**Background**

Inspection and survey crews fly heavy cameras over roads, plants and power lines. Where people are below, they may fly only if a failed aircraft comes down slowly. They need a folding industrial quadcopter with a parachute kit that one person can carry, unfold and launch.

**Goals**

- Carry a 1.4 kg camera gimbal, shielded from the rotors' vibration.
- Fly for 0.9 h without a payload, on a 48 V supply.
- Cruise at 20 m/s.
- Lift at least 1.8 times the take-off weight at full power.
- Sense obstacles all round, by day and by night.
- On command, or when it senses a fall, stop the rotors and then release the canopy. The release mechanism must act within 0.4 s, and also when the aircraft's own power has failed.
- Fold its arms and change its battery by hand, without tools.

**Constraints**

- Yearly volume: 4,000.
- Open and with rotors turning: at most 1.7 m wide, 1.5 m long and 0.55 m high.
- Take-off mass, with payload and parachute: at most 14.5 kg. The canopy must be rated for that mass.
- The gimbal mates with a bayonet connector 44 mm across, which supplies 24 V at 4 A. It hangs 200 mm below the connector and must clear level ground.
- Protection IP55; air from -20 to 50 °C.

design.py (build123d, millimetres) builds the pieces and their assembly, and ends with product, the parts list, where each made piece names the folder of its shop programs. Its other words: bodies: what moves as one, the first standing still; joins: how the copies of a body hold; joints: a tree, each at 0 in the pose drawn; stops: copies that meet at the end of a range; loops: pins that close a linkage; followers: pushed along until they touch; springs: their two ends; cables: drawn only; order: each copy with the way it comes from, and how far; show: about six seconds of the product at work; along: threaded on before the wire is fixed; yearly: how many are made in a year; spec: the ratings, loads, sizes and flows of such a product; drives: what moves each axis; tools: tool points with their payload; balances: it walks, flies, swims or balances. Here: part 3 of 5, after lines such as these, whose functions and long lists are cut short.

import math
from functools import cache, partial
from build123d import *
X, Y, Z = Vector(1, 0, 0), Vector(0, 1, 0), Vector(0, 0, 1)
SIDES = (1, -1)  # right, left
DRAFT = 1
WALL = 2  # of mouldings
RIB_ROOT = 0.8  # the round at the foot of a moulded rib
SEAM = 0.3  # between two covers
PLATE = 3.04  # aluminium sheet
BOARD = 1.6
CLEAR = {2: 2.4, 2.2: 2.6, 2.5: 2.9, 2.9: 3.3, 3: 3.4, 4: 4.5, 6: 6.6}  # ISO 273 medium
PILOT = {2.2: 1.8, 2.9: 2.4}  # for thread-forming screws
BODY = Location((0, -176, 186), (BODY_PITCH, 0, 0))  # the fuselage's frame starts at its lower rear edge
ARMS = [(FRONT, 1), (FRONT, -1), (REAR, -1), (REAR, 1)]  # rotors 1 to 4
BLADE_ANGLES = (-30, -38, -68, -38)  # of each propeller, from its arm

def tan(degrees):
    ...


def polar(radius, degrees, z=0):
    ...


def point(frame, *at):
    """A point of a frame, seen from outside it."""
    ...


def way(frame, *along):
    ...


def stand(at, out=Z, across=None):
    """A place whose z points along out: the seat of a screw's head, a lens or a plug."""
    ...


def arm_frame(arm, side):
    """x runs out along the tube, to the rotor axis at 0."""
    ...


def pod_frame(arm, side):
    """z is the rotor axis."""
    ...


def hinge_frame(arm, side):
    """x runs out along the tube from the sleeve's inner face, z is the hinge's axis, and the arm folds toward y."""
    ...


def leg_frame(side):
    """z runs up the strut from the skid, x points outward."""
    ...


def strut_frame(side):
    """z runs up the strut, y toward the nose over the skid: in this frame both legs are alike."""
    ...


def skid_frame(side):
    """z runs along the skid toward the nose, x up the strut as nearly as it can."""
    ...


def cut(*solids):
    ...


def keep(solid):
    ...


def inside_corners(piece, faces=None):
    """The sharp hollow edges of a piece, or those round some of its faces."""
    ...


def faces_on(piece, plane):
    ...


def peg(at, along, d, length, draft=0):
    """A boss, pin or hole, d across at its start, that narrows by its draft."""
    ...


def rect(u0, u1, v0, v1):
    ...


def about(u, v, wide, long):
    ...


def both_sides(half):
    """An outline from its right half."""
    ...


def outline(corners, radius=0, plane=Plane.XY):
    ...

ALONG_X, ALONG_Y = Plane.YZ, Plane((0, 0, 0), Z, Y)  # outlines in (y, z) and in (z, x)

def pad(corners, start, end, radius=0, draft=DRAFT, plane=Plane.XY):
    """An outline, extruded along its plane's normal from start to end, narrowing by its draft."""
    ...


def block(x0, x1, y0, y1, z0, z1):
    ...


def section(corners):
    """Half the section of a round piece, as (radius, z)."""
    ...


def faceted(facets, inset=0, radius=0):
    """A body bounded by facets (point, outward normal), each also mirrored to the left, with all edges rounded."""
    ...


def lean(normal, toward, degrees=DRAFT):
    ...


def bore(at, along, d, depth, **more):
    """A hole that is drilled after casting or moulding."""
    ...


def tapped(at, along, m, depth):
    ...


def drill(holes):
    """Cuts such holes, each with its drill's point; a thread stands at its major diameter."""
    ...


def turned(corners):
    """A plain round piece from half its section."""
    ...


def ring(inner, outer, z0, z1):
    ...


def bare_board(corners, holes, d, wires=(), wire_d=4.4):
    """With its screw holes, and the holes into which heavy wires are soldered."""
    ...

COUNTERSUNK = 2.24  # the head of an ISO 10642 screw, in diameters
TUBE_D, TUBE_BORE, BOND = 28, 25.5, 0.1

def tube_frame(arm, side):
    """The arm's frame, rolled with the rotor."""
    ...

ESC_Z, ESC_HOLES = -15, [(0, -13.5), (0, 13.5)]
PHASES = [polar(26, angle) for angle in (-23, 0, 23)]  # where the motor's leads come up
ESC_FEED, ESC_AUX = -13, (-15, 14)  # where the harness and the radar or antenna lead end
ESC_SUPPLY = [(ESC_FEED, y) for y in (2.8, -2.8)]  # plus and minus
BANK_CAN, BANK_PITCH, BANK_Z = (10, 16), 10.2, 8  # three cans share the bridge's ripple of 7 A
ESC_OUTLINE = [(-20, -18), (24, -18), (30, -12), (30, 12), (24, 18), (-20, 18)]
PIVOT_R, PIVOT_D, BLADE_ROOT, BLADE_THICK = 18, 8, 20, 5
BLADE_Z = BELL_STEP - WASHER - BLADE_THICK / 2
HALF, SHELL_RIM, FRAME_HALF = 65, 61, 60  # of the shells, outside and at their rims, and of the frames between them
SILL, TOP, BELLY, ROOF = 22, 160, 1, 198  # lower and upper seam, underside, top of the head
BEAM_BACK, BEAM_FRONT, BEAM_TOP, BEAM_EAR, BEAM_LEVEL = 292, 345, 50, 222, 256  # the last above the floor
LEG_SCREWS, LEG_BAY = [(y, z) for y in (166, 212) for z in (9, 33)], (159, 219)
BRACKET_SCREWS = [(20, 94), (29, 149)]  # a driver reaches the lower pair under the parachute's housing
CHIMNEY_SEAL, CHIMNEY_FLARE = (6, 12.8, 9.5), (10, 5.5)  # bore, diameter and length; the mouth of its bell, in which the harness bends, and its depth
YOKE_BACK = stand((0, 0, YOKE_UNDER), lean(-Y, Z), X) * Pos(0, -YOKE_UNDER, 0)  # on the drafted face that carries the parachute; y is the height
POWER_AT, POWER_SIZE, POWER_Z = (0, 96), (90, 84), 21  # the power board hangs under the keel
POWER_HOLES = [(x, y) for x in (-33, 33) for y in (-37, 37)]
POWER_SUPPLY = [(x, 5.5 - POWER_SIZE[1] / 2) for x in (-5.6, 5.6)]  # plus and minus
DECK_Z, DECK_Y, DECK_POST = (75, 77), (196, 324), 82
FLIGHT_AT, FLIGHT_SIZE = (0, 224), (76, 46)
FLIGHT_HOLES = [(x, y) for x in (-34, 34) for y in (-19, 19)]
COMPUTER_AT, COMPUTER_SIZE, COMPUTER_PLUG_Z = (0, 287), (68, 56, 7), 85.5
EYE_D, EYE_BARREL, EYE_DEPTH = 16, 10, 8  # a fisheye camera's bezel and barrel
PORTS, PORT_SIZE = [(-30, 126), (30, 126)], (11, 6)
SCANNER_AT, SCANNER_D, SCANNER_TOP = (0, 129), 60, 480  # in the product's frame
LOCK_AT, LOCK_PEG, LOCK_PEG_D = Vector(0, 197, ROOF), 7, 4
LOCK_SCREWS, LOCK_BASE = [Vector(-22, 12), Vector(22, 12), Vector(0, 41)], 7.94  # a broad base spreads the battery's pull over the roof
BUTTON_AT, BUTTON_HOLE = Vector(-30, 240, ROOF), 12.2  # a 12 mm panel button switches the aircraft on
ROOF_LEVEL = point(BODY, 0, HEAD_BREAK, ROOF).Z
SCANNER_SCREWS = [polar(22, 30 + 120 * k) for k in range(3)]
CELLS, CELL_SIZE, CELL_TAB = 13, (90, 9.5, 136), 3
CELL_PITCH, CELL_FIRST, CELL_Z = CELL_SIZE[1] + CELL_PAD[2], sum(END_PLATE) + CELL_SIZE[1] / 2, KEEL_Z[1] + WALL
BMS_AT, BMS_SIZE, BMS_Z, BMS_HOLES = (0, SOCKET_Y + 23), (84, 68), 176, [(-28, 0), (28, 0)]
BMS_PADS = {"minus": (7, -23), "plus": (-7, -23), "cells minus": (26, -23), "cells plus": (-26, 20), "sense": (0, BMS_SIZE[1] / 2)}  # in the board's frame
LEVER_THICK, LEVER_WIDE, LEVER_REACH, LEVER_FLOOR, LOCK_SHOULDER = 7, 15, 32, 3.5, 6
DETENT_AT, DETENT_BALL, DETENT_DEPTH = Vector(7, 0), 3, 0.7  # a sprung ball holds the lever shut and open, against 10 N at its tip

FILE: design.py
def make_ejector():
    """The battery presses its pin nine tenths of the way in."""
    with BuildPart() as ejector:
        revolve(section([(0, -20.3), (2.4, -20.3), (3, -19.7), (3, -0.9), (2.4, -0.3), (1.35, -0.3), (0.9, 0), (0, 0)]), Axis.Z)
        with BuildSketch(Plane.XY.offset(-20.3)):
            RegularPolygon(1, 6, major_radius=False)
        extrude(amount=2, mode=Mode.SUBTRACT)
    return ejector.part


def detent_seats():
    mouth = DETENT_DEPTH + DETENT_BALL / 2 * (math.sqrt(2) - 1)  # of a right-angled cone, in which the ball stands so deep
    return [peg(DETENT_AT.rotate(Axis.Z, angle), Z, 2 * mouth, mouth - 0.3, 45) for angle in (0, -90)]


def make_lock_lever():
    with BuildPart() as lever:
        with BuildSketch():
            Circle(9.5)
            with Locations((0, -LEVER_REACH / 2)):
                RectangleRounded(LEVER_WIDE, LEVER_REACH, 4)
        extrude(amount=LEVER_THICK, taper=2)
        cut(peg((0, 0, LEVER_THICK), -Z, 10.8, LEVER_THICK - LEVER_FLOOR), peg((0, 0, 0), Z, 5.2, LEVER_THICK))
        cut(pad(rect(-4.2, 4.2, 3 - LEVER_REACH, 0), LEVER_THICK, LEVER_FLOOR, 2, 2))
        add(peg((0, LOCK_PEG, 0), -Z, LOCK_PEG_D, WALL - 0.3))
        cut(*detent_seats())
    return lever.part


def make_detent_body():
    with BuildPart() as body:
        revolve(section([(0, -12.15), (2.1, -12.15), (2.5, -11.75), (2.5, -0.55), (2.1, -0.15), (1.52, -0.15), (1.52, -4), (0, -4)]), Axis.Z)
        with BuildSketch(Plane.XY.offset(-12.15)):
            RegularPolygon(1.25, 6, major_radius=False)
        extrude(amount=2, mode=Mode.SUBTRACT)
    return body.part


def make_detent_ball():
    with BuildPart() as ball:
        with Locations((0, 0, DETENT_DEPTH - DETENT_BALL / 2)):
            Sphere(DETENT_BALL / 2)
    return ball.part


def lock_base_outline():
    return outline(both_sides([(7, -7), (27, 7), (27, 17), (6, 17), (5, 46)]), 3)


def lock_base_holes():
    return [tapped((0, 0, LOCK_BASE), -Z, 4, 9.5), tapped(DETENT_AT + Z * LOCK_BASE, -Z, 5, 10), *(tapped(at + Z * LOCK_BASE, -Z, 3, 9) for at in LOCK_SCREWS)]


def make_lock_base():
    with BuildPart() as base:
        extrude(lock_base_outline(), LOCK_BASE, dir=Z)
        drill(lock_base_holes())
    return base.part


def make_shoulder_screw():
    head = LOCK_SHOULDER
    with BuildPart() as screw:
        revolve(section([(0, -8), (1.6, -8), (2, -7.6), (2, -2), (1.5, -2), (1.5, 0), (2.5, 0), (2.5, head - 1), (2.35, head - 1), (2.35, head), (4.5, head), (4.5, head + 3.6),
                         (4.1, head + 4), (0, head + 4)]), Axis.Z)
        with BuildSketch(Plane.XY.offset(head + 4)):
            RegularPolygon(1.25, 6, major_radius=False)
        extrude(amount=-2, mode=Mode.SUBTRACT)
    return screw.part


def make_switch_body():
    with BuildPart() as body:
        revolve(section([(0, -18), (5, -18), (5, -12), (6, -12), (6, 0), (7, 0), (7, 0.7), (6.2, 1.5), (4.6, 1.5), (4.6, -2.6), (0, -2.6)]), Axis.Z)
        add([pad(about(x, 0, 0.5, 2.2), -18, -23, draft=0) for x in (-2.5, 2.5)])
    return body.part


def make_switch_button():
    return turned([(0, -1), (4.5, -1), (4.5, 1.55), (4.25, 1.8), (0, 1.8)])


def make_switch_nut():
    with BuildPart() as nut:
        with BuildSketch(Plane.XY.offset(-WALL)):
            RegularPolygon(7, 6, major_radius=False)
            Circle(6.04, mode=Mode.SUBTRACT)
        extrude(amount=-3)
    return nut.part


# ---------------------------------------------------------------- landing gear, in the leg's frame
STRUT_D, STRUT_BORE, STRUT_Z = 23, 21, (13, 228)
SKID_D, SKID_BORE, SKID_LENGTH, FOOT_D, FOOT_LENGTH = 20, 18, 354, 28, 22
TEE_UP, TEE_HALF, TEE_D = 42, 27, STRUT_D + 4.4
COLLAR_D, LEG_COLLAR_Z = 38, (214, 246.4)
LEG_THREAD, LEG_PITCH, COLLAR_DROP = 30, 1.5, 15  # M30 x 1.5 on the socket's spigot; the collar is a union nut, and carries no bending
FERRULE_Z, FERRULE_BORE, FERRULE_FLANGE, SOCKET_SEAT = (198, 264.5), 17, 28, 23  # the ferrule stands 33 deep in the socket's bored seat
KEY_D, KEY_LENGTH, KEY_Z = 4, 8, 251.5  # in front only: a leg that is turned round stops before its collar reaches the thread
STRUT_PINS, STRUT_PIN = (28, 222), (3, 6)  # ISO 2338 3 x 6: they clock tee and ferrule on the strut while the glue sets
BARREL_D, BARREL_TOP, SOCKET_PLATE, SOCKET_CORE = 33, 267.4, 4.5, 22
BARREL_BLOCK, BLOCK_STEPS = (248.5, 257.5), [(10, 18.5), (5, 21)]  # a stepped block on the barrel's back: from, to; half width and reach of each step
SOCKET_MOUTH, SOCKET_FLOOR, SOCKET_STOCK = STRUT_Z[1] + 3, FERRULE_Z[1] + 0.5, 0.8  # the ferrule's flange lies between strut and mouth
SOCKET_SHOULDER = LEG_COLLAR_Z[1] + 1.1  # an O-ring in this gap keeps the collar from shaking loose
LEG_THREAD_Z = (SOCKET_MOUTH + 1, SOCKET_SHOULDER - 1.5 * LEG_PITCH)
COLLAR_RELIEF = (LEG_THREAD + 0.3, LEG_THREAD_Z[1] - 1)  # diameter and floor: the collar clamps the flange with 1 mm of thread to spare
LEG_TO_BODY = {side: leg_frame(side).inverse() * BODY for side in SIDES}  # the fuselage, seen from a leg


def socket_pin():
    return peg((0, 0, SOCKET_MOUTH - SOCKET_STOCK), Z, SOCKET_CORE, SOCKET_FLOOR - SOCKET_MOUTH + 0.5, DRAFT)


def socket_hollow():
    """The barrel's head is cored out from behind the plate."""
    return pad(rect(-9, 9, BARREL_TOP + 0.6, BARREL_TOP + 18), -10, BARREL_D / 2, 2, 2, ALONG_X) & peg((0, 0, BARREL_TOP), Z, BARREL_D - 7, 30)


def cast_leg_socket():
    """The right one. Its plate's edges and its pocket follow the die's pull, which is square to the strut."""
    frame, low = LEG_TO_BODY[1], SOCKET_MOUTH - SOCKET_STOCK
    shift = way(frame.inverse(), X)

    def slab(corners, radius, depth, shrink):
        (y0, z0), (y1, _), (_, z1), _ = corners
        far = Pos(shift * (depth / shift.X)) * outline(rect(y0 + shrink, y1 - shrink, z0 + shrink, z1 - shrink), radius - shrink, ALONG_X.offset(HALF))
        return frame * Solid.make_loft([outline(corners, radius, ALONG_X.offset(HALF)).outer_wire(), far.outer_wire()], ruled=True)

    with BuildPart() as socket:
        add(slab(rect(LEG_BAY[0] + 0.5, LEG_BAY[1] + 0.5, 0.5, 38), 6, SOCKET_PLATE, 0.4))
        add(peg((0, 0, low), Z, BARREL_D, 77) & frame * block(HALF, 120, 100, 300, -100, 100))
        add(peg((0, 0, low), Z, BARREL_D, 60).split(Plane((0, 0, BARREL_TOP), z_dir=lean(Z, -X)), Keep.BOTTOM))
        add([pad(rect(-reach, -BARREL_D / 4, *BARREL_BLOCK), 0, side * half, 1, 2, ALONG_X) for half, reach in BLOCK_STEPS for side in SIDES])
        for side in SIDES:
            split(bisect_by=Plane((0, 0, low), z_dir=lean(-Z, X * side)), keep=Keep.BOTTOM)
        cut(socket_pin(), socket_hollow())
    return socket.part


def leg_socket_holes(side):
    frame = LEG_TO_BODY[side]
    ahead = way(leg_frame(side).inverse() * strut_frame(side), Y)
    key = bore(ahead * BARREL_D / 2 + Z * KEY_Z, -ahead, KEY_D - 0.2, KEY_LENGTH, ream=KEY_D - 0.02)
    return [key, *(bore(point(frame, side * (HALF + SOCKET_PLATE), y, z), way(frame, -X * side), CLEAR[4], SOCKET_PLATE + 0.5) for y, z in LEG_SCREWS)]


def spigot_outside():
    r = LEG_THREAD / 2
    return [(r - 1, SOCKET_MOUTH), (r, LEG_THREAD_Z[0]), (r, SOCKET_SHOULDER)]


def spigot_inside():
    r = SOCKET_SEAT / 2
    return [(r + 0.5, SOCKET_MOUTH), (r, SOCKET_MOUTH + 0.5), (r, SOCKET_FLOOR)]


def make_leg_socket(side):
    below = SOCKET_MOUTH - 2 * SOCKET_STOCK
    with BuildPart() as socket:
        add(cast_leg_socket() if side > 0 else cast_leg_socket().mirror(Plane.XZ))
        revolve(section([(0, below), (0, SOCKET_FLOOR), *reversed(spigot_inside()), *spigot_outside(), (BARREL_D / 2 + 1, SOCKET_SHOULDER), (BARREL_D / 2 + 1, below)]), Axis.Z, mode=Mode.SUBTRACT)
        drill(leg_socket_holes(side))
    return socket.part


def ferrule_sections():
    """From the shank's end to the flange, and from the plug's end to the flange."""
    (low, top), shank, plug, flange = FERRULE_Z, STRUT_BORE / 2 - BOND, SOCKET_SEAT / 2 - 0.03, FERRULE_FLANGE / 2
    return ([(shank - 0.5, low), (shank, low + 0.5), (shank, STRUT_Z[1]), (flange, STRUT_Z[1])], [(plug - 0.8, top), (plug, top - 0.8), (plug, SOCKET_MOUTH), (flange, SOCKET_MOUTH)])


KEY_SLOT, KEY_SLOT_END = KEY_D + 0.1, KEY_Z - 0.5

def ferrule_holes():
    return [bore((STRUT_BORE / 2, 0, STRUT_PINS[1]), -X, STRUT_PIN[0] - 0.2, 4, ream=STRUT_PIN[0] - 0.02)]


def make_ferrule():
    shank, plug = ferrule_sections()
    with BuildPart() as ferrule:
        revolve(section([*shank, *reversed(plug), (FERRULE_BORE / 2, FERRULE_Z[1]), (FERRULE_BORE / 2, FERRULE_Z[0])]), Axis.Z)
        with BuildSketch(ALONG_Y):  # the key's slot keeps the skid fore and aft
            SlotCenterPoint((FERRULE_Z[1], 0), (KEY_SLOT_END, 0), KEY_SLOT)
        extrude(amount=SOCKET_SEAT, mode=Mode.SUBTRACT)
        drill(ferrule_holes())
    return ferrule.part


def make_strut():
    with BuildPart() as strut:
        add(ring(STRUT_BORE, STRUT_D, *STRUT_Z))
        cut(*(peg((0, 0, z), X, STRUT_PIN[0] + 0.04, STRUT_D) for z in STRUT_PINS))
    return strut.part


def moulded_leg_collar():
    (low, top), lip = LEG_COLLAR_Z, STRUT_Z[1]
    r, core, hole = COLLAR_D / 2, FERRULE_FLANGE / 2, STRUT_D / 2 + 0.2
    with BuildPart() as collar:
        revolve(section([(r - 2.6, low), (r - 1.6, low), (r - 0.5, low + 3), (r, top), (core, top), (core - 0.3, lip), (hole, lip), (hole, lip - 3), (r - 3.1, lip - 3)]), Axis.Z)
        guide = pad(rect(hole, r - 1.8, -0.9, 0.9), lip - 3, low + 1, draft=0.5)  # centres the collar on the strut
        add([guide.rotate(Axis.Z, 45 + 90 * k) for k in range(4)])
        add([pad(rect(r - 2, r + 1.8, -2, 2), top, low + 3).rotate(Axis.Z, 45 + 90 * k) for k in range(4)])
        cut(*(pad(rect(r - 5, r + 2, -2.5, 2.5), low, low + 8, draft=2).rotate(Axis.Z, 90 * k) for k in range(4)))
    return collar.part


def collar_bore(thread):
    """As (radius, z), from the top; thread is the diameter at which the thread stands."""
    minor, (relief, floor) = (LEG_THREAD - LEG_PITCH) / 2, COLLAR_RELIEF
    return [(relief / 2, LEG_COLLAR_Z[1]), (relief / 2, floor), (thread / 2, floor), (thread / 2, SOCKET_MOUTH), (minor, SOCKET_MOUTH - 0.01), (minor, STRUT_Z[1])]


def make_leg_collar():
    with BuildPart() as collar:
        add(moulded_leg_collar())
        revolve(section([(0, LEG_COLLAR_Z[1]), *collar_bore(LEG_THREAD), (0, STRUT_Z[1])]), Axis.Z, mode=Mode.SUBTRACT)
    return collar.part


TEE_STRUT = way(skid_frame(1).inverse() * leg_frame(1), Z)  # the strut's direction, seen from the skid


def tee_cores():
    """The two halves of the skid's bore, and the strut's as it is cored, square to the skid."""
    ends = [peg(end * TEE_HALF, -end, SKID_D + 0.65, TEE_HALF, 0.5) for end in (Z, -Z)]
    return [*ends, peg((TEE_UP + 2, 0, TEE_STRUT.Z * (TEE_UP + STRUT_Z[0]) / 2), -X, STRUT_D - 1.4, TEE_UP - 4, 0.6)]


def moulded_tee():
    with BuildPart() as tee:
        add(peg((0, 0, -TEE_HALF), Z, SKID_D + 4.6, 2 * TEE_HALF))
        add(peg(TEE_STRUT * TEE_UP, -TEE_STRUT, TEE_D, TEE_UP - 10))
        add(peg(TEE_STRUT * 10, -TEE_STRUT, TEE_D, 10, 9))
        cut(*tee_cores())
    return tee.part


def tee_holes():
    return [bore(TEE_STRUT * TEE_UP, -TEE_STRUT, STRUT_D + 0.5, TEE_UP - STRUT_Z[0] - 0.1), bore(TEE_STRUT * STRUT_PINS[0] + Y * TEE_D / 2, -Y, STRUT_PIN[0] - 0.2, 4, ream=STRUT_PIN[0] - 0.02)]


def make_tee():
    with BuildPart() as tee:
        add(moulded_tee())
        drill(tee_holes())
    return tee.part


def make_skid_cap():
    r, inner = FOOT_D / 2, SKID_D / 2 - 0.3
    return turned([(0, 3), (r - 1.5, 3), (r, 1.5), (r, -4), (r - 0.4, -5), (r, -6), (r, 5 - FOOT_LENGTH), (r - 2, 3 - FOOT_LENGTH), (inner + 0.8, 3 - FOOT_LENGTH),
                   (inner, 4 - FOOT_LENGTH), (inner, 0), (0, 0)])


# ---------------------------------------------------------------- gimbal mount, in the product's frame
MOUNT_SCREWS = [(x, y) for x in (-22, 22) for y in (124, 144)]
REAR_DAMPER, FRONT_DAMPER = (55, 158), (56, 48)  # x and y; x, and how far along the bent legs
DAMPER_NECK, DAMPER_HEIGHT = 9, 18
GIMBAL_AT, GIMBAL_D, GIMBAL_LEAD = (0, 200), 44, (0, 134)
GIMBAL_WAY = 9  # passes the lead's plug, and is then closed by a slit grommet
GIMBAL_SCREWS = [polar(26, 45 + 90 * k) for k in range(4)]
UPPER_Z = BEAM_LEVEL - PLATE
LOWER_Z = UPPER_Z - DAMPER_HEIGHT - PLATE
BEND, BEND_RADIUS, BEND_K = 18, 4, 0.43  # both plates' front legs slope down
BEND_LENGTH = math.radians(BEND) * (BEND_RADIUS + BEND_K * PLATE)
BEND_SHIFT = (UPPER_Z - LOWER_Z) * tan(BEND / 2)  # the lower plate bends so much sooner, and its legs are so much shorter
UPPER_BEND = 234
LOWER_BEND = UPPER_BEND - BEND_SHIFT


def past_bend(start):
    """Takes the flat's front legs to where they are once bent."""
    return Pos(0, start, -BEND_RADIUS) * Rot(-BEND, 0, 0) * Pos(0, -start - BEND_LENGTH, BEND_RADIUS)


def damper_holes(start, shorter=0):
    """In the flat: the rear pair, then the front one."""
    front = (FRONT_DAMPER[0], start + BEND_LENGTH + FRONT_DAMPER[1] - shorter)
    return [(side * x, y) for x, y in (REAR_DAMPER, front) for side in SIDES]


def front_legs(half, start, shorter=0):
    x, y = damper_holes(start, shorter)[2]
    return [(half, start + 6), (x + 12, y + 2), (x - 5, y + 12), (half - 14, start + 12)]


def gimbal_bracket_outline():
    with BuildSketch() as flat:
        add(outline(both_sides([(29, 117), (31, 146), (64, 148), (64, 168), (35, 169), *front_legs(35, UPPER_BEND)]), 5))
        add(outline(both_sides([(23, 160), (24, 220)]), 6), mode=Mode.SUBTRACT)
        with Locations(*damper_holes(UPPER_BEND)):
            Circle(DAMPER_NECK / 2, mode=Mode.SUBTRACT)
        with Locations(*MOUNT_SCREWS):
            Circle(CLEAR[3] / 2, mode=Mode.SUBTRACT)
        with Locations(GIMBAL_LEAD):
            Circle(GIMBAL_WAY / 2, mode=Mode.SUBTRACT)
    return flat.sketch.face()


def gimbal_plate_outline():
    with BuildSketch() as flat:
        add(outline(both_sides([(14, 167), (24, 172), (56, 146), (68, 159), (32, 189), *front_legs(32, LOWER_BEND, BEND_SHIFT)]), 4))
        with Locations(*damper_holes(LOWER_BEND, BEND_SHIFT)):
            Circle(DAMPER_NECK / 2, mode=Mode.SUBTRACT)
        with Locations(GIMBAL_AT):
            Circle(GIMBAL_D / 2 + 0.2, mode=Mode.SUBTRACT)
    return flat.sketch.face()


def gimbal_plate_holes():
    return [tapped(at + (*GIMBAL_AT, PLATE), -Z, 2.5, 4.5) for at in GIMBAL_SCREWS]


def bent_plate(flat, start):
    blank = Solid.extrude(flat, Z * PLATE)
    with BuildPart() as plate:
        add(blank.split(ALONG_Y.offset(start), Keep.BOTTOM))
        revolve(plate.faces().sort_by(Axis.Y)[-1], Axis((0, start, -BEND_RADIUS), -X), BEND)
        add(past_bend(start) * blank.split(ALONG_Y.offset(start + BEND_LENGTH)))
    return plate.part


def make_gimbal_bracket():
    return bent_plate(gimbal_bracket_outline(), UPPER_BEND)


def make_gimbal_plate():
    with BuildPart() as plate:
        add(bent_plate(gimbal_plate_outline(), LOWER_BEND))
        drill(gimbal_plate_holes())
    return plate.part


def make_damper():
    half, neck = DAMPER_HEIGHT / 2, DAMPER_NECK / 2
    with BuildPart() as damper:
        with BuildSketch(Plane.XZ):
            Circle(half - 0.5)
            for low, high, r in ((half - 1.5, half, 6.5), (0, half + PLATE, neck), (half + PLATE, half + PLATE + 1.6, 6)):
                add([outline(rect(0, r, *sorted((up * low, up * high)))) for up in SIDES])
            Circle(half - 2.5, mode=Mode.SUBTRACT)
            add(outline(rect(-half, 2.5, -DAMPER_HEIGHT, DAMPER_HEIGHT)), mode=Mode.SUBTRACT)
        revolve(axis=Axis.Z)
    return damper.part


def make_gimbal_connector():
    r = GIMBAL_D / 2
    with BuildPart() as connector:
        revolve(section([(0, 13), (r - 3, 13), (r - 2, 2), (r + 7, 2), (r + 7, 0), (r, 0), (r, -8), (r - 1, -9), (r - 4, -9), (r - 4, -5), (0, -5)]), Axis.Z)
        cut(*(peg(at, Z, CLEAR[2.5], 2) for at in GIMBAL_SCREWS))
    return connector.part


# ---------------------------------------------------------------- parachute, in the fuselage's frame
POD_Y, POD_D, POD_Z = -95, 104, (163, 216)
POD_WALL, POD_DRAFT = 1.6, 0.5
LID_GROOVE, LID_SKIRT, LID_CONE = (101.8, 211.7, 213.7), 4.7, 10  # diameter, from, to: the lid's bead snaps into it; depth; slope
CHUTE_HALF, CHUTE_Y, CHUTE_Z = 24, (-141, -4), (98, 160)
CHUTE_RIBS, CHUTE_RIB_PITCH = 10, 4.8
CHUTE_DECK, BRACKET_THICK, FRONT_WALL = 3, 4.76, 3  # the canopy's recoil of 760 N pulls 910 N at each upper screw
CHUTE_SCREW_X, CHUTE_SCREW_Z, NUT_BAR_WIDE = 17, (120, 150), 8  # through bracket and housing into two steel bars
CHUTE_SCREWS = [(side * CHUTE_SCREW_X, z) for side in SIDES for z in CHUTE_SCREW_Z]
CHUTE_POSTS = [(x, y) for x in (-19.8, 19.8) for y in (-132, -28)]
RIM_LIP, RIM_REBATE = 0.8, 0.6  # a gasket lies behind this lip of the housing's rim
CHUTE_VENT_AT, CHUTE_VENT, PLUG_HEAD = (-4, -110), (26, 16), 5  # a membrane over the floor's slots passes air and the buzzer's sound, and no water; the cocking hole's plug
CHEEK_SCREWS = [(27.2, POD_Y + y) for y in (-38, 38)]
CHEEK_LIP = 49.5  # a flat rim stands out at each end of a cheek
CHEEK_TOP, CHEEK_SLOT = Plane((CHUTE_HALF + SEAM, 0, CHUTE_Z[1]), z_dir=lean(Z, X, 0.6)), 40  # a cheek meets the deck with this face, as far out as that
CHEEK_MARKS, SCALLOP, CHEEK_HOLE = (-25, 25), (20, 162), (1.6, (113.5, 135.5))  # along the cheek; diameter and height of the notches in its rim, and of its small holes
# The piston's two pockets hang in the cheeks, and with the pod give the canopy 500 cm3. Air passes round them, through 490 mm2, to fill the room that the piston leaves
POCKET_X, POCKET_HALF, POCKET_R, POCKET_WALL, POCKET_FLOOR, POCKET_KNEE = 25.4, 29.5, 49, 1.3, 103, 18
WELL_X, WELL_HALF = 24.6, 34.8  # the pockets' way through pod and deck
CHAMBER, CHAMBER_Y, CHAMBER_AXIS = (25.4, 25.4, 45.5), -84.4, 146
CARTRIDGE_LENGTH = 83  # of a threaded 12 g cartridge; the housing takes one of 84.5
CARTRIDGE_THREAD = (9.525, 1.058)  # 3/8-24 UNF
CARTRIDGE_NECK, CARTRIDGE_SEAL = 7.5, (4, 8.3, 1.3)  # the neck's end squeezes this washer to 1 mm on the seat's flat floor
SEAT_FLOOR = CARTRIDGE_NECK + 1
CHAMBER_SCREW = (9.3, -117.6)
# The gas leaves the top of a post under the piston's hat. On so small a bore it builds 15 bar and more, and throws the canopy at about 9 m/s
POST_D, POST_HEIGHT, POST_SHANK, POST_BORE, POST_HEX = 17.9, 46, 9.8, 3, 5
POST_GROOVE = (15.2, 41.6, 44.25)  # diameter, from, to: for an O-ring 15 x 2
HAT_BORE, HAT_DRAFT, PISTON_D, PISTON_FLOOR, PISTON_RIB = 19, 0.5, 99, 2, (36, 16, 1.6)  # reach, height and thickness of its four ribs
ARMING_AT = (-3, -62)  # under the housing: a latching button, without which board and servo are dead
STEM_D, TAIL_D, SPRING_ROOM, SPRING_START, STROKE = 5, 6.5, 16.5, 20, 5
SPRING_D, SPRING_WIRE, SPRING_FREE = 16, 2.4, 27.3  # 295 N cocked, 128 N fired: 1 J pierces the cartridge
SEAR = 2.28  # 13 gauge for striker plate and sear, and the eccentric's height
SEAR_REACH, SEAR_LEVER, SEAR_SLANT, SEAR_SLEEVE = 12.3, 18, -49, 4.5  # from its pivot to the striker and to the servo
ECCENTRIC_D, THROW, RELEASE = 9.98, 1.5, 135  # it rests at dead centre, so no knock turns it
ROLLER = (10, 15, 3)  # bearing 6700 on the eccentric: the greased sear takes 0.06 N m to pull, and 0.28 N m if it has run dry
COCKING_SCREW = 2.5  # a thumb screw, put through the housing's back in place of a plug and into the striker's tail, cocks it again and secures it for transport
SERVO_SCREWS, PLATE_SCREWS = [(-14, -4), (7, -4)], [(-9, 10.5), (9, 10.5)]  # from the servo's axis, and from the chamber's
SEAR_FRAME = Rot(0, 0, SEAR_SLANT) * Pos(0, -SEAR_REACH, 0)  # at the pivot; y points at the striker, x at the eccentric
SERVO_AXIS = point(SEAR_FRAME, SEAR_LEVER, -THROW, 0)
SEAR_SWING = -(Vector(SEAR_LEVER, -THROW) + polar(THROW, 90 - RELEASE)).get_signed_angle(X)
CHUTE_BOARD_AT, CHUTE_BOARD_SIZE, CHUTE_BOARD_Z, CHUTE_BOARD_HOLES = (0, -92), (38, 46), 105, [(-15, 19), (15, -19)]
CHUTE_PLUGS = {"servo": (3, 0), "cell": (-15, 8), "kit": (13, 15), "arming": (-4, 17)}
CHUTE_PORT, CHUTE_LAMP_Z = (13, -62), 112
SLING_ANGLE = 52  # the slings leave the pod's rim to each side of ahead
GAS = stand((0, CHAMBER_Y, CHAMBER_AXIS), -Y, X)  # z runs from the cartridge through the chamber, y is up


def bracket_outline():
    """In the frame YOKE_BACK."""
    (x0, z0), (x1, _) = BRACKET_SCREWS
    with BuildSketch() as flat:
        add(outline(both_sides([(x0 + 5, z0 - 5), (x1 + 5, z0 + 18), (x1 + 5, TOP - 2)]), 4))
    return flat.sketch.face()


def bracket_holes():
    """The housing's screws lie sunk against the yoke."""
    kit = [bore((side * x, z, 0), Z, CLEAR[3], BRACKET_THICK + 1) for side in SIDES for x, z in BRACKET_SCREWS]
    return [*kit, *(bore((*at, 0), Z, CLEAR[3], BRACKET_THICK + 1, countersink=3 * COUNTERSUNK + 0.2) for at in CHUTE_SCREWS)]


def make_chute_bracket():
    with BuildPart() as bracket:
        extrude(bracket_outline(), BRACKET_THICK, dir=Z)
        drill(bracket_holes())
    return bracket.part


def nut_bar_outline():
    low, high = CHUTE_SCREW_Z
    return outline(rect(-NUT_BAR_WIDE / 2, NUT_BAR_WIDE / 2, low - 4.5, high + 4.5), 1.5)


def nut_bar_holes():
    return [tapped((0, z, PLATE), -Z, 3, PLATE + 1.5) for z in CHUTE_SCREW_Z]


def make_nut_bar():
    with BuildPart() as bar:
        extrude(nut_bar_outline(), PLATE, dir=Z)
        drill(nut_bar_holes())
    return bar.part


@cache
def chute_skin(inset=0):
    (back, _), (low, top) = CHUTE_Y, CHUTE_Z
    front = point(YOKE_BACK, 0, 0, BRACKET_THICK + inset * (FRONT_WALL / WALL - 1)), way(YOKE_BACK, -Z)  # lies on the bracket
    return faceted([((CHUTE_HALF, 0, top), lean(X, -Z, 0.6)), ((0, back, top), lean(-Y, -Z, 0.6)), front, ((0, 0, low), -Z),
                    ((0, back, low + 11), (0, -11, -22)), ((0, -54, low), (0, 1, -3.5)), ((0, 0, top + 20), Z)], inset, 2.5)


def housing_pins():
    """The cored holes for the bracket's screws; and for the status lamp, the cocking screw and its plug's head."""
    back = CHUTE_Y[0]
    ways = [peg((0, back - 3, z), Y, d, 7) for z, d in ((CHUTE_LAMP_Z, 3.1), (CHAMBER_AXIS, CLEAR[COCKING_SCREW]))]
    return ([peg(point(YOKE_BACK, *at, BRACKET_THICK + FRONT_WALL / 2) - Y * 2, Y, CLEAR[3] + 0.2, 4) for at in CHUTE_SCREWS],
            [*ways, pad(about(CHAMBER_AXIS, 0, PLUG_HEAD + 0.6, PLUG_HEAD + 0.6), back + 0.2, back - 3, draft=-2, plane=ALONG_Y)])


def round_rim(high):
    """The rebate inside the housing's rim, so high from its floor."""
    floor = CHUTE_Z[1] - RIM_REBATE
    return (chute_skin(RIM_LIP) - chute_skin(WALL)) & block(-CHUTE_HALF, CHUTE_HALF, CHUTE_Y[0], 0, floor, floor + high)


def make_chute_housing():
    (back, _), (low, top), (bolts, ways) = CHUTE_Y, CHUTE_Z, housing_pins()
    with BuildPart() as housing:
        add(chute_skin())
        add([pad(about(top - 3 - CHUTE_RIB_PITCH * k, 0, 2.4, 2 * CHUTE_HALF - 6), back + 1.5, back - 2.2, draft=5, plane=ALONG_Y) for k in range(CHUTE_RIBS - 1)])
        cut(chute_skin(WALL))
        split(bisect_by=Plane.XY.offset(top), keep=Keep.BOTTOM)
        for x, y in CHUTE_POSTS:
            add(pad(about(x + math.copysign(0.8, x), y, 6.6, 5), low, top, draft=0.5) & chute_skin(WALL / 2))
            cut(peg((x, y, top), -Z, PILOT[2.2], 8))
        for x, y in CHUTE_BOARD_HOLES:
            at = Vector(CHUTE_BOARD_AT[0] + x, CHUTE_BOARD_AT[1] + y, low + WALL)
            add(peg(at, Z, 5.2, CHUTE_BOARD_Z - at.Z, DRAFT))
            cut(peg(at - Z * 0.5, Z, PILOT[2.2], 8))
        cut(*bolts, *ways, round_rim(RIM_REBATE), peg((*ARMING_AT, low), Z, BUTTON_HOLE, WALL))
        cut(pad(about(*CHUTE_PORT, *PORT_SIZE[::-1]), low, low + WALL, 1, 0))
        cut(*(pad(about(CHUTE_VENT_AT[0] + 4 * k, CHUTE_VENT_AT[1], 2, 10), low, low + WALL, 0.9, 0) for k in range(-2, 3)))
    return housing.part


def make_chute_gasket():
    with BuildPart() as gasket:
        add(round_rim(1.5 * RIM_REBATE))
    return gasket.part


def make_cocking_plug():
    stem = CLEAR[COCKING_SCREW] / 2 + 0.17  # squeezed by a tenth
    return turned([(0, -2.8), (stem - 0.5, -2.8), (stem, -2.2), (stem, 0), (PLUG_HEAD / 2, 0), (PLUG_HEAD / 2, 1), (1, 1), (1.4, 3), (0, 3)])


def cheek_skin(inset=0):
    """Open above, to the pod."""
    r, (_, top) = POD_D / 2 - inset, CHUTE_Z
    with BuildPart() as skin:
        revolve(section([(0, 78 + 1.3 * inset), (16, 78 + 1.3 * inset), (r, 112 + 0.5 * inset), (r, top + 5), (0, top + 5)]), Axis.Z)
        split(bisect_by=CHEEK_TOP, keep=Keep.BOTTOM)
        split(bisect_by=Plane((CHEEK_SLOT, 0, top), z_dir=lean(Z, X, 18)), keep=Keep.BOTTOM)  # a slot under the deck, which lets air in behind the piston
    return skin.part


def cheek_pins():
    return [peg((x, y - POD_Y, CHUTE_Z[1] + 5), -Z, PILOT[2.2], 13) for x, y in CHEEK_SCREWS]


def cheek_openings():
    (notch, notch_z), (hole, heights) = SCALLOP, CHEEK_HOLE
    return [peg((POD_D / 2, y, z), -X, d, 18, DRAFT) for y in CHEEK_MARKS for d, z in ((notch, notch_z), *((hole, z) for z in heights))]


def make_cheek():
    with BuildPart() as cheek:
        add(cheek_skin())
        add(pad(rect(-CHEEK_LIP, CHEEK_LIP, 110, CHUTE_Z[1] - 0.1), CHUTE_HALF + SEAM, CHUTE_HALF + SEAM + WALL, 1.5, 2, ALONG_X))
        cut(cheek_skin(WALL))
        split(bisect_by=Plane.YZ.offset(CHUTE_HALF + SEAM))
        fillet([corner for corner in inside_corners(cheek.part) if corner.length > 2 * WALL], WALL / 2)
        cut(*cheek_openings())
        for x, y in CHEEK_SCREWS:
            add(pad(about(y - POD_Y, CHUTE_Z[1] - 3, 4.8, 12), POD_D / 2, x - 3, draft=0.5, plane=ALONG_X) & cheek_skin(WALL / 2))
        cut(*cheek_pins())
    return cheek.part


def chute_deck_screws():
    return [*CHUTE_POSTS, *((side * x, y) for side in SIDES for x, y in CHEEK_SCREWS)]


def pod_radius(z, inset=0):
    return POD_D / 2 - inset - (POD_Z[1] - z) * tan(POD_DRAFT)


def pod_room(inset, floor):
    """About the pod's axis, from its rim down."""
    return peg((0, 0, POD_Z[1]), -Z, POD_D - 2 * inset, POD_Z[1] - floor, POD_DRAFT)


def make_chute_deck():
    low, top, r = CHUTE_Z[1], CHUTE_Z[1] + CHUTE_DECK, POD_D / 2
    with BuildPart() as deck:
        add(peg((0, POD_Y, low), Z, POD_D + 3, 6, 3))
        add(pad(rect(-CHUTE_HALF, CHUTE_HALF, POD_Y + r - 10, CHUTE_Y[1]), low, top, 2.5, 3))
        cut(Pos(0, POD_Y) * pod_room(-0.2, top))
        well = peg((0, POD_Y, low), Z, 2 * pod_radius(top, POD_WALL), CHUTE_DECK)
        cut(*(well & block(*sorted((side * WELL_X, side * r)), POD_Y - WELL_HALF, POD_Y + WELL_HALF, low, top) for side in SIDES))
        cut(peg((0, POD_Y, low), Z, CLEAR[6], CHUTE_DECK), peg((*CHAMBER_SCREW, low), Z, CLEAR[3], CHUTE_DECK), *(peg((x, y, low), Z, CLEAR[2.2], CHUTE_DECK) for x, y in chute_deck_screws()))
    return deck.part


def sling_notches():
    return [Rot(0, 0, side * SLING_ANGLE) * pad(about(0, POD_D / 2, 4, 10), POD_Z[1], POD_Z[1] - 8, draft=2) for side in SIDES]


def moulded_pod():
    """Its floor is a bridge between the piston's pockets; the deck's screw heads stand in it, and keep it from turning."""
    low = POD_Z[0]
    with BuildPart() as pod:
        add(pod_room(0, low))
        cut(pod_room(POD_WALL, low) - block(-WELL_X, WELL_X, -POD_D, POD_D, low, low + WALL))
        fillet(inside_corners(pod.part, faces_on(pod.part, Plane.XY.offset(low + WALL))), RIB_ROOT / 2)  # the piston's edge clears this round
        cut(*sling_notches())
        cut(peg((0, 0, low), Z, CLEAR[6], WALL), *(peg((x, y - POD_Y, low), Z, d, WALL) for (x, y), d in ((CHAMBER_SCREW, 6.4), *((at, 4.8) for at in CHUTE_POSTS if at[1] < POD_Y))))
    return pod.part


def make_pod():
    with BuildPart() as pod:
        add(moulded_pod())
        cut(ring(POD_D / 2, *LID_GROOVE))
    return pod.part


def lid_room(r, edge):
    """A low cone, from its edge up."""
    return [(r, edge), (0, edge + r * tan(LID_CONE))]


def make_pod_lid():
    """The soft skirt is squeezed into the pod, and its bead holds against the pack until the piston drives it out."""
    top, r, (groove, low, high) = POD_Z[1], POD_D / 2, LID_GROOVE
    skirt, end = r - POD_WALL + 0.1, top - LID_SKIRT
    bead = [(skirt, high - 0.1), (groove / 2, high - 0.5), (groove / 2, low + 0.9), (skirt - 0.3, end)]
    with BuildPart() as lid:
        revolve(section([*reversed(lid_room(r - 1.5, top + 2.2)), (r, top + 0.8), (r, top), (skirt, top), *bead, (skirt - 1.4, end), *lid_room(skirt - 1.5, top + 0.6)]), Axis.Z)
    return lid.part


POST_AT = Vector(0, 0, POD_Z[0] + WALL)  # on the pod's floor
PISTON_TOP = POST_AT.Z + PISTON_FLOOR


def piston_hat(grown=0):
    hat = peg(POST_AT, Z, HAT_BORE + 2 * grown, POST_HEIGHT + 0.5 + grown, HAT_DRAFT)
    return hat.fillet(RIB_ROOT + grown, hat.edges().group_by(Axis.Z)[-1])


def piston_pockets(inset=0, top=PISTON_TOP):
    """Their rounded floors clear the cheeks' cones."""
    with BuildPart() as drum:
        add(peg((0, 0, top), -Z, 2 * (POCKET_R - inset), top - POCKET_FLOOR - inset, POD_DRAFT))
        fillet(drum.edges().group_by(Axis.Z)[0], POCKET_KNEE - inset)
    plans = [rect(*sorted((side * (POCKET_X + inset), side * POD_D)), inset - POCKET_HALF, POCKET_HALF - inset) for side in SIDES]
    return [drum.part.rotate(Axis.Z, 90) & pad(plan, top, POCKET_FLOOR - 1, 3 - inset, POD_DRAFT) for plan in plans]


def pocket_rooms(less=0):
    """Inside the pockets, with all corners round."""
    return [core.solid().offset_3d(None, RIB_ROOT - less, kind=Kind.ARC) for core in piston_pockets(POCKET_WALL + RIB_ROOT, PISTON_TOP + 1)]


def piston_ribs(grown=0):
    reach, high, thick = PISTON_RIB
    rib = pad(rect(0, reach - WALL + grown, -thick / 2 - grown, thick / 2 + grown), PISTON_TOP, PISTON_TOP + high + 6, draft=POD_DRAFT)
    rib = rib.split(Plane((reach + grown, 0, PISTON_TOP), z_dir=(high, 0, reach - HAT_BORE / 2)), Keep.BOTTOM)
    return [rib.rotate(Axis.Z, 45 + 90 * k) for k in range(4)]


def piston_crown():
    """The floor, with the hat and its ribs."""
    with BuildPart() as crown:
        add([peg(POST_AT, Z, PISTON_D, PISTON_FLOOR, 2), piston_hat(POD_WALL), *piston_ribs()])
        fillet([corner for corner in inside_corners(crown.part) if corner.length > 2 * WALL], RIB_ROOT)
    return crown.part


def make_piston():
    """The canopy is packed in its pockets and round its hat."""
    with BuildPart() as piston:
        add([piston_crown(), *piston_pockets()])
        fillet(inside_corners(piston.part, faces_on(piston.part, Plane(POST_AT))), RIB_ROOT / 2)
        cut(piston_hat(), *pocket_rooms())
    return piston.part


def make_canopy():
    """It is packed under vacuum, to 0.5 g a cm3."""
    top, end, inset = POD_Z[1], POD_Z[1] - LID_SKIRT - 0.1, POD_WALL + 0.05
    inner = POD_D / 2 - POD_WALL - 1.5
    with BuildPart() as canopy:
        revolve(section([(0, PISTON_TOP), (pod_radius(PISTON_TOP, inset), PISTON_TOP), (pod_radius(end, inset), end), (inner, end), *lid_room(inner, top + 0.6)]), Axis.Z)
        cut(piston_hat(POD_WALL + 0.1), *piston_ribs(0.1))
        cut(piston_crown())
        add(pocket_rooms(0.1))
    return canopy.part


def cartridge_seat():
    """With a flat floor."""
    return bore((0, 0, 0), Z, 8.5, SEAT_FLOOR, tap=CARTRIDGE_THREAD[0], pitch=CARTRIDGE_THREAD[1], tap_depth=SEAT_FLOOR - 1.6)


def chamber_holes():
    """In the frame GAS."""
    top, length = CHUTE_Z[1] - CHAMBER_AXIS, CHAMBER[2]
    nozzle = (0, top, CHAMBER_Y - POD_Y)
    return [bore(nozzle, -Y, 5, 8, tap=6, tap_depth=6.4), bore(nozzle, -Y, 2.6, top - 1), bore((0, 0, SPRING_START), -Z, STEM_D - 0.2, SPRING_START - SEAT_FLOOR + 1, ream=STEM_D),
            tapped((CHAMBER_SCREW[0], top, CHAMBER_Y - CHAMBER_SCREW[1]), -Y, 3, 7), *(tapped(Vector(at) + Z * length, -Z, 3, 7) for at in (*PLATE_SCREWS, SEAR_FRAME.position))]


def make_gas_chamber():
    top = CHUTE_Z[1] - CHAMBER_AXIS
    with BuildPart() as chamber:
        add(pad(rect(-CHAMBER[0] / 2, CHAMBER[0] / 2, top - CHAMBER[1], top), 0, CHAMBER[2], draft=0))
        seat = cartridge_seat()
        cut(peg((0, 0, SPRING_START), Z, SPRING_ROOM, CHAMBER[2]), peg(seat["at"], Z, seat["d"], seat["depth"]), peg(seat["at"], Z, seat["tap"], seat["tap_depth"]))
        drill(chamber_holes())
    return chamber.part


NEEDLE_TIP, NEEDLE_D, SEAL_AT, STRIKER_COLLAR = CARTRIDGE_NECK + 0.8, 2.4, 18.8, SPRING_START + STROKE
SEAR_AT = CHAMBER[2] + SEAR  # the sear lies on the striker plate
# diameter, from, to: the neck, past which the gas leaves the pierced cap; the seal's groove; the sear's
STRIKER_GROOVES = [(1.4, NEEDLE_TIP + 2.4, NEEDLE_TIP + 5.2), (3.5, SEAL_AT - 0.75, SEAL_AT + 0.75), (4.3, SEAR_AT - 0.25, SEAR_AT + SEAR)]


def striker_sections(stock=0):
    """From the needle to the collar, and from the tail to the collar."""
    r, tail, collar, end = STEM_D / 2 - 0.02, TAIL_D / 2, SPRING_ROOM / 2 - 0.5, SEAR_AT + SEAR + 2.5
    needle = [(0.15, NEEDLE_TIP), (NEEDLE_D / 2, NEEDLE_TIP + 2), (NEEDLE_D / 2, 16)]
    return ([*needle, (r - 0.4, 16), (r + stock, 16.7), (r + stock, STRIKER_COLLAR), (collar, STRIKER_COLLAR), (collar, STRIKER_COLLAR + 2)],
            [(tail - 0.3, end), (tail, end - 0.3), (tail, STRIKER_COLLAR + 2), (collar, STRIKER_COLLAR + 2)])


def striker_holes():
    return [tapped((0, 0, striker_sections()[1][0][1]), -Z, COCKING_SCREW, 5)]


def make_striker():
    needle, tail = striker_sections()
    with BuildPart() as striker:
        revolve(section([(0, NEEDLE_TIP), *needle, *reversed(tail[:-1]), (0, tail[0][1])]), Axis.Z)
        cut(*(ring(d, SPRING_ROOM, start, end) for d, start, end in STRIKER_GROOVES))
        drill(striker_holes())
    return striker.part


SPRING_FITTED = CHAMBER[2] - STRIKER_COLLAR - 2


def make_striker_spring():
    return ring(SPRING_D - 2 * SPRING_WIRE, SPRING_D, 0, SPRING_FITTED)


def striker_plate_outline():
    with BuildSketch() as flat:
        add(outline([(-17, -32), (13, -32), (13, 14), (-13, 14), (-13, -1), (-17, -7)], 2))
        for at, d in (((0, 0), TAIL_D + 0.2), (SERVO_AXIS, 5.4), *((at, CLEAR[3]) for at in (*PLATE_SCREWS, SEAR_FRAME.position))):
            with Locations(at):
                Circle(d / 2, mode=Mode.SUBTRACT)
    return flat.sketch.face()


def striker_plate_holes():
    """The servo's screws lie sunk under sear and eccentric."""
    return [bore(SERVO_AXIS + (*at, SEAR), -Z, CLEAR[2], 3, countersink=2 * COUNTERSUNK + 0.2) for at in SERVO_SCREWS]


def make_striker_plate():
    with BuildPart() as plate:
        extrude(striker_plate_outline(), SEAR, dir=Z)
        drill(striker_plate_holes())
    return plate.part


def servo_flats(play=0):
    with BuildSketch() as flats:
        Circle(2.5 + play)
        Rectangle(6, 3.6 + 2 * play, mode=Mode.INTERSECT)
    return flats.sketch.face()


def sear_outline():
    """A bell crank: one arm stands in the striker's groove, the other is a fork round the eccentric's roller."""
    edge, half, end = STRIKER_GROOVES[2][0] / 2 + 0.2, ROLLER[1] / 2 + 4, SEAR_LEVER + 5
    with BuildSketch() as flat:
        Circle(4.8)
        add(outline([(edge, -3), (12, -half), (end, -half), (end, half), (12, half), (7, SEAR_REACH + 4), (edge, SEAR_REACH + 4)], 1))
        with Locations((end + 0.5, 0)):
            SlotCenterToCenter(12, ROLLER[1] + 0.2, mode=Mode.SUBTRACT)
        Circle(SEAR_SLEEVE / 2 + 0.1, mode=Mode.SUBTRACT)
    return flat.sketch.face()


def make_sear():
    with BuildPart() as sear:
        extrude(sear_outline(), SEAR, dir=Z)
    return sear.part


def make_eccentric():
    """z is its roller's axis."""
    with BuildPart() as eccentric:
        add(peg((0, 0, 0), Z, ECCENTRIC_D, SEAR))
        extrude(Pos(0, -THROW) * servo_flats(0.05), SEAR, dir=Z, mode=Mode.SUBTRACT)
    return eccentric.part


SERVO_LENGTH, SERVO_SHOULDER = 24, SEAR + 0.2  # the shoulder keeps the eccentric off the plate


def make_servo_case():
    with BuildPart() as case:
        add(pad(rect(-17, 10, -7, 6), 0, -SERVO_LENGTH, 2, 0))
        cut(peg((0, 0, 0), -Z, 5.1, 4), *(peg((*at, 0), -Z, 2, 5) for at in SERVO_SCREWS))
    return case.part


def make_servo_output():
    with BuildPart() as output:
        add(peg((0, 0, -3.9), Z, 5, 3.9 + SERVO_SHOULDER))
        extrude(Pos(0, 0, SERVO_SHOULDER) * servo_flats(), SEAR - 0.1, dir=Z)
        cut(peg((0, 0, SERVO_SHOULDER + SEAR), -Z, 2, 5))
    return output.part


def make_cartridge():
    neck, r, end = CARTRIDGE_THREAD[0] / 2, 9.3, CARTRIDGE_NECK - CARTRIDGE_LENGTH
    with BuildPart() as cartridge:
        revolve(section([(0, end), (r, end), (r, -12), (r - 1, -6), (neck + 1, 0), (neck, 0), (neck, CARTRIDGE_NECK - 1.5), (4.1, CARTRIDGE_NECK - 1.5),
                         (4.1, CARTRIDGE_NECK), (1.5, CARTRIDGE_NECK), (1.5, 2.5), (0, 2.5)]), Axis.Z)
        fillet(cartridge.edges().group_by(Axis.Z)[0], r - 0.5)
    return cartridge.part


POST_PILOT = (POST_HEX + 0.1, POST_HEIGHT - 24)  # diameter and floor: the passage's wide end, in whose mouth the hexagon is broached


def nozzle_sections():
    """From the shank's tip to the post, and from the post's top to its foot."""
    r = POST_D / 2
    return [(2.4, -POST_SHANK), (3, 0.6 - POST_SHANK), (3, 0), (r, 0)], [(r - 0.6, POST_HEIGHT), (r, POST_HEIGHT - 0.6), (r, 0)]


def make_nozzle():
    """It holds the pod on the gas chamber, with sealant on its thread."""
    (shank, post), (pilot, floor) = nozzle_sections(), POST_PILOT
    with BuildPart() as screw:
        revolve(section([(0, -POST_SHANK), *shank, *reversed(post[:-1]), (0, POST_HEIGHT)]), Axis.Z)
        cut(ring(POST_GROOVE[0], POST_D + 1, *POST_GROOVE[1:]), peg((0, 0, -POST_SHANK), Z, POST_BORE, POST_SHANK + POST_HEIGHT))
        drill([bore((0, 0, POST_HEIGHT), -Z, pilot, POST_HEIGHT - floor)])
        with BuildSketch(Plane.XY.offset(POST_HEIGHT)):
            RegularPolygon(POST_HEX / 2 + 0.03, 6, major_radius=False)
        extrude(amount=-POST_HEX, mode=Mode.SUBTRACT)
    return screw.part


# ---------------------------------------------------------------- bought modules; their insides are not drawn
def make_module(wide, long, high, holes=(), d=0):
    with BuildPart() as module:
        add(pad(about(0, 0, wide, long), 0, high, 2, 0))
        if holes:
            cut(*(peg((*at, 0), Z, d, high) for at in holes))
    return module.part


def make_window_unit(wide, long, proud, deep):
    """Goes into an opening from outside, up to its bezel."""
    with BuildPart() as unit:
        add(pad(about(0, 0, wide + 4, long + 4), 0, proud, 3, 20))
        add(pad(about(0, 0, wide - 0.2, long - 0.2), 0, -deep, 1.2, 0))
    return unit.part


def make_port():
    with BuildPart() as port:
        add(make_window_unit(*PORT_SIZE, 0.8, 8))
        cut(pad(about(0, 0, 8.4, 2.6), 0.8, -6, 1.2, 0))  # USB-C
    return port.part


def make_port_cover():
    with BuildPart() as cover:
        add(pad(about(0, 0, 19, 13), 0, 1.6, 4, 10))
        add(pad(about(0, 0, 8.5, 2.7), 0, -4, 1.2, 0))
    return cover.part


def make_usb_plug(angled):
    with BuildPart() as plug:
        add(pad(about(0, 0, 8.25, 2.4), 0, -6.5, 1.15, 0))
        add(pad(rect(-6, 14, -3.4, 3.4), 0, 7, 2, 0) if angled else pad(about(0, 0, 12, 6.4), 0, 15, 2, 0))
    return plug.part


def make_eye():
    r = EYE_BARREL / 2
    return turned([(0, -EYE_DEPTH), (r, -EYE_DEPTH), (r, 0), (EYE_D / 2, 0), (EYE_D / 2 - 0.5, 1.8), (6, 1.8), (6, 0.8), (0, 0.8)])


def make_eye_lens():
    with BuildPart() as lens:
        with Locations((0, 0, -4.5)):
            Sphere(8)
        split(bisect_by=Plane.XY.offset(0.8))
        keep(peg((0, 0, 0), Z, 12, 5))
    return lens.part


def make_scanner_base():
    r = SCANNER_D / 2
    with BuildPart() as base:
        revolve(section([(0, 0), (r, 0), (r, 7), (r - 1, 8), (0, 8)]), Axis.Z)
        cut(*(peg(at, Z, 3, 6) for at in SCANNER_SCREWS))
    return base.part


def make_scanner_head():
    with BuildPart() as head:
        add(peg((0, 0, 8), Z, SCANNER_D - 3, SCANNER_TOP - ROOF_LEVEL - 8, 3))
        fillet(head.edges().group_by(Axis.Z)[-1], 4)
    return head.part


def make_fan_frame(size, depth, holes):
    with BuildPart() as frame:
        add(make_module(size, size, depth, holes, 4.3))
        cut(peg((0, 0, 0), Z, size - 2.8, depth))
        strut = block(size / 4 - 1.5, size / 2 - 0.5, -1.8, 1.8, 0, 2)
        add([peg((0, 0, 0), Z, size / 2, 2), peg((0, 0, 2), Z, 3, depth / 2), *(strut.rotate(Axis.Z, 120 * k + 30) for k in range(3))])
    return frame.part


def make_fan_rotor(size, depth):
    with BuildPart() as rotor:
        add(ring(3.1, size / 2, 2.1, depth - 0.5))
        blade = Pos(0, 0, depth / 2 + 1) * Rot(35, 0, 0) * block(size / 4 - 2.5, size / 2 - 2.7, -depth / 2, depth / 2, -0.4, 0.4)
        add([blade.rotate(Axis.Z, 360 * k / 7) for k in range(7)])
    return rotor.part


def make_cable_bush(bore_d, d, length):
    """Lines a hole from z = 0 down; its flange lies above."""
    return turned([(bore_d / 2, -length), (d / 2, -length), (d / 2, 0), (d / 2 + 0.8, 0), (d / 2 + 0.8, 0.8), (bore_d / 2, 0.8)])

def make_harness_grommet():
    (bore_d, _, length), (mouth, deep) = CHIMNEY_SEAL, CHIMNEY_FLARE
    with BuildPart() as grommet:
        add(make_cable_bush(*CHIMNEY_SEAL))
        cut(turned([(0, -length), (mouth / 2, -length), (bore_d / 2, deep - length), (0, deep - length)]))
    return grommet.part


def make_cable_clip():
    with BuildPart() as clip:
        add(pad(about(0, 0, 10, 8), 0, 1, 1, 0))
        add(peg((0, -4, 3), Y, 5.2, 8))
        cut(peg((0, -4, 3), Y, 3.1, 8), block(-1, 1, -4, 4, 3, 6))
    return clip.part


def make_led():
    with BuildPart() as lamp:
        revolve(section([(0, 0), (1.9, 0), (1.9, 1), (1.5, 1), (1.5, 3.7), (1.1, 4.7), (0, 5.2)]), Axis.Z)
        add(block(-1.5, 1.5, -0.25, 0.25, -4, 0))
    return lamp.part


def make_bus_capacitor():
    """Three cans on a bus strip. They lie over the speed controller, on a bead of silicone, with the strip's legs in the supply's holes."""
    (d, length), strip = BANK_CAN, ESC_FEED + 3
    with BuildPart() as bank:
        add(pad(about(0, BANK_Z, 2 * BANK_PITCH + d, d - 1), strip, strip + 1, 2, 0, ALONG_X))
        add([peg((strip + 1, k * BANK_PITCH, BANK_Z), X, d, length) for k in (-1, 0, 1)])
        for y in (-3.9, 3.9):
            add([peg((ESC_FEED - 0.4, y, BANK_Z), X, 0.8, 4), peg((ESC_FEED, y, BANK_Z), -Z, 0.8, BANK_Z + BOARD)])
    return bank.part


def make_esc_board():
    return bare_board(ESC_OUTLINE, ESC_HOLES, 2.7, [*PHASES, *ESC_SUPPLY], 3)


def make_power_board():
    return bare_board(about(0, 0, *POWER_SIZE), POWER_HOLES, 3.2, POWER_SUPPLY)


def make_flight_board():
    return bare_board(about(0, 0, *FLIGHT_SIZE), FLIGHT_HOLES, 2.4)


def make_bms_board():
    return bare_board(about(0, 0, *BMS_SIZE), BMS_HOLES, 2.4, [at for name, at in BMS_PADS.items() if name != "sense"])


def make_chute_board():
    return bare_board(about(0, 0, *CHUTE_BOARD_SIZE), CHUTE_BOARD_HOLES, 2.4)


# ---------------------------------------------------------------- where the copies stand
HINGES, PODS, TUBES, ROLLED = ([frame(arm, side) for arm, side in ARMS] for frame in (hinge_frame, pod_frame, arm_frame, tube_frame))
SEATS = [hinge * Pos(-arm["root"], 0, 0) for hinge, (arm, _) in zip(HINGES, ARMS)]
ROTORS = [pod * Rot(0, 0, angle) for pod, angle in zip(PODS, BLADE_ANGLES)]
PIVOTS = [rotor * Rot(0, 0, turn) * Pos(PIVOT_R, 0, BLADE_Z) for rotor in ROTORS for turn in (0, 180)]
LEGS, STRUTS, SKIDS = ([frame(side) for side in SIDES] for frame in (leg_frame, strut_frame, skid_frame))
CHAMBER_AT = BODY * GAS
SERVO_AT, SEAR_PIVOT = CHAMBER_AT * Pos(SERVO_AXIS + Z * CHAMBER[2]), CHAMBER_AT * Pos(0, 0, SEAR_AT) * SEAR_FRAME
ECCENTRIC_AT = SERVO_AT * Pos(0, 0, SERVO_SHOULDER) * Rot(0, 0, SEAR_SLANT)
ROLLER_AT, NOZZLE_AT = ECCENTRIC_AT * Pos(0, THROW, 0), BODY * Pos(0, POD_Y, POST_AT.Z)
CELL_PLACES = [BODY * Pos(0, CELL_FIRST + CELL_PITCH * k, CELL_Z) for k in range(CELLS)]
BUTTONS = {"power": BODY * Pos(BUTTON_AT), "arming": BODY * stand((*ARMING_AT, CHUTE_Z[0]), -Z, X)}
POD_AT, LEVER_AT, GIMBAL = BODY * Pos(0, POD_Y, 0), BODY * Pos(LOCK_AT), Pos(*GIMBAL_AT, LOWER_Z + PLATE)
DAMPERS = [Pos(0, 0, UPPER_Z) * (past_bend(UPPER_BEND) if y > UPPER_BEND else Pos()) * Pos(x, y, -DAMPER_HEIGHT / 2) for x, y in damper_holes(UPPER_BEND)]
POWER, FLIGHT = BODY * Pos(*POWER_AT, POWER_Z) * Rot(0, 180, 0), BODY * Pos(*FLIGHT_AT, DECK_POST)
BMS, CHUTE_BOARD = BODY * Pos(*BMS_AT, BMS_Z + BOARD) * Rot(0, 180, 0), BODY * Pos(*CHUTE_BOARD_AT, CHUTE_BOARD_Z)
COMPUTER = BODY * Pos(*COMPUTER_AT, DECK_POST)
SINK = COMPUTER * Pos(0, 0, COMPUTER_SIZE[2])
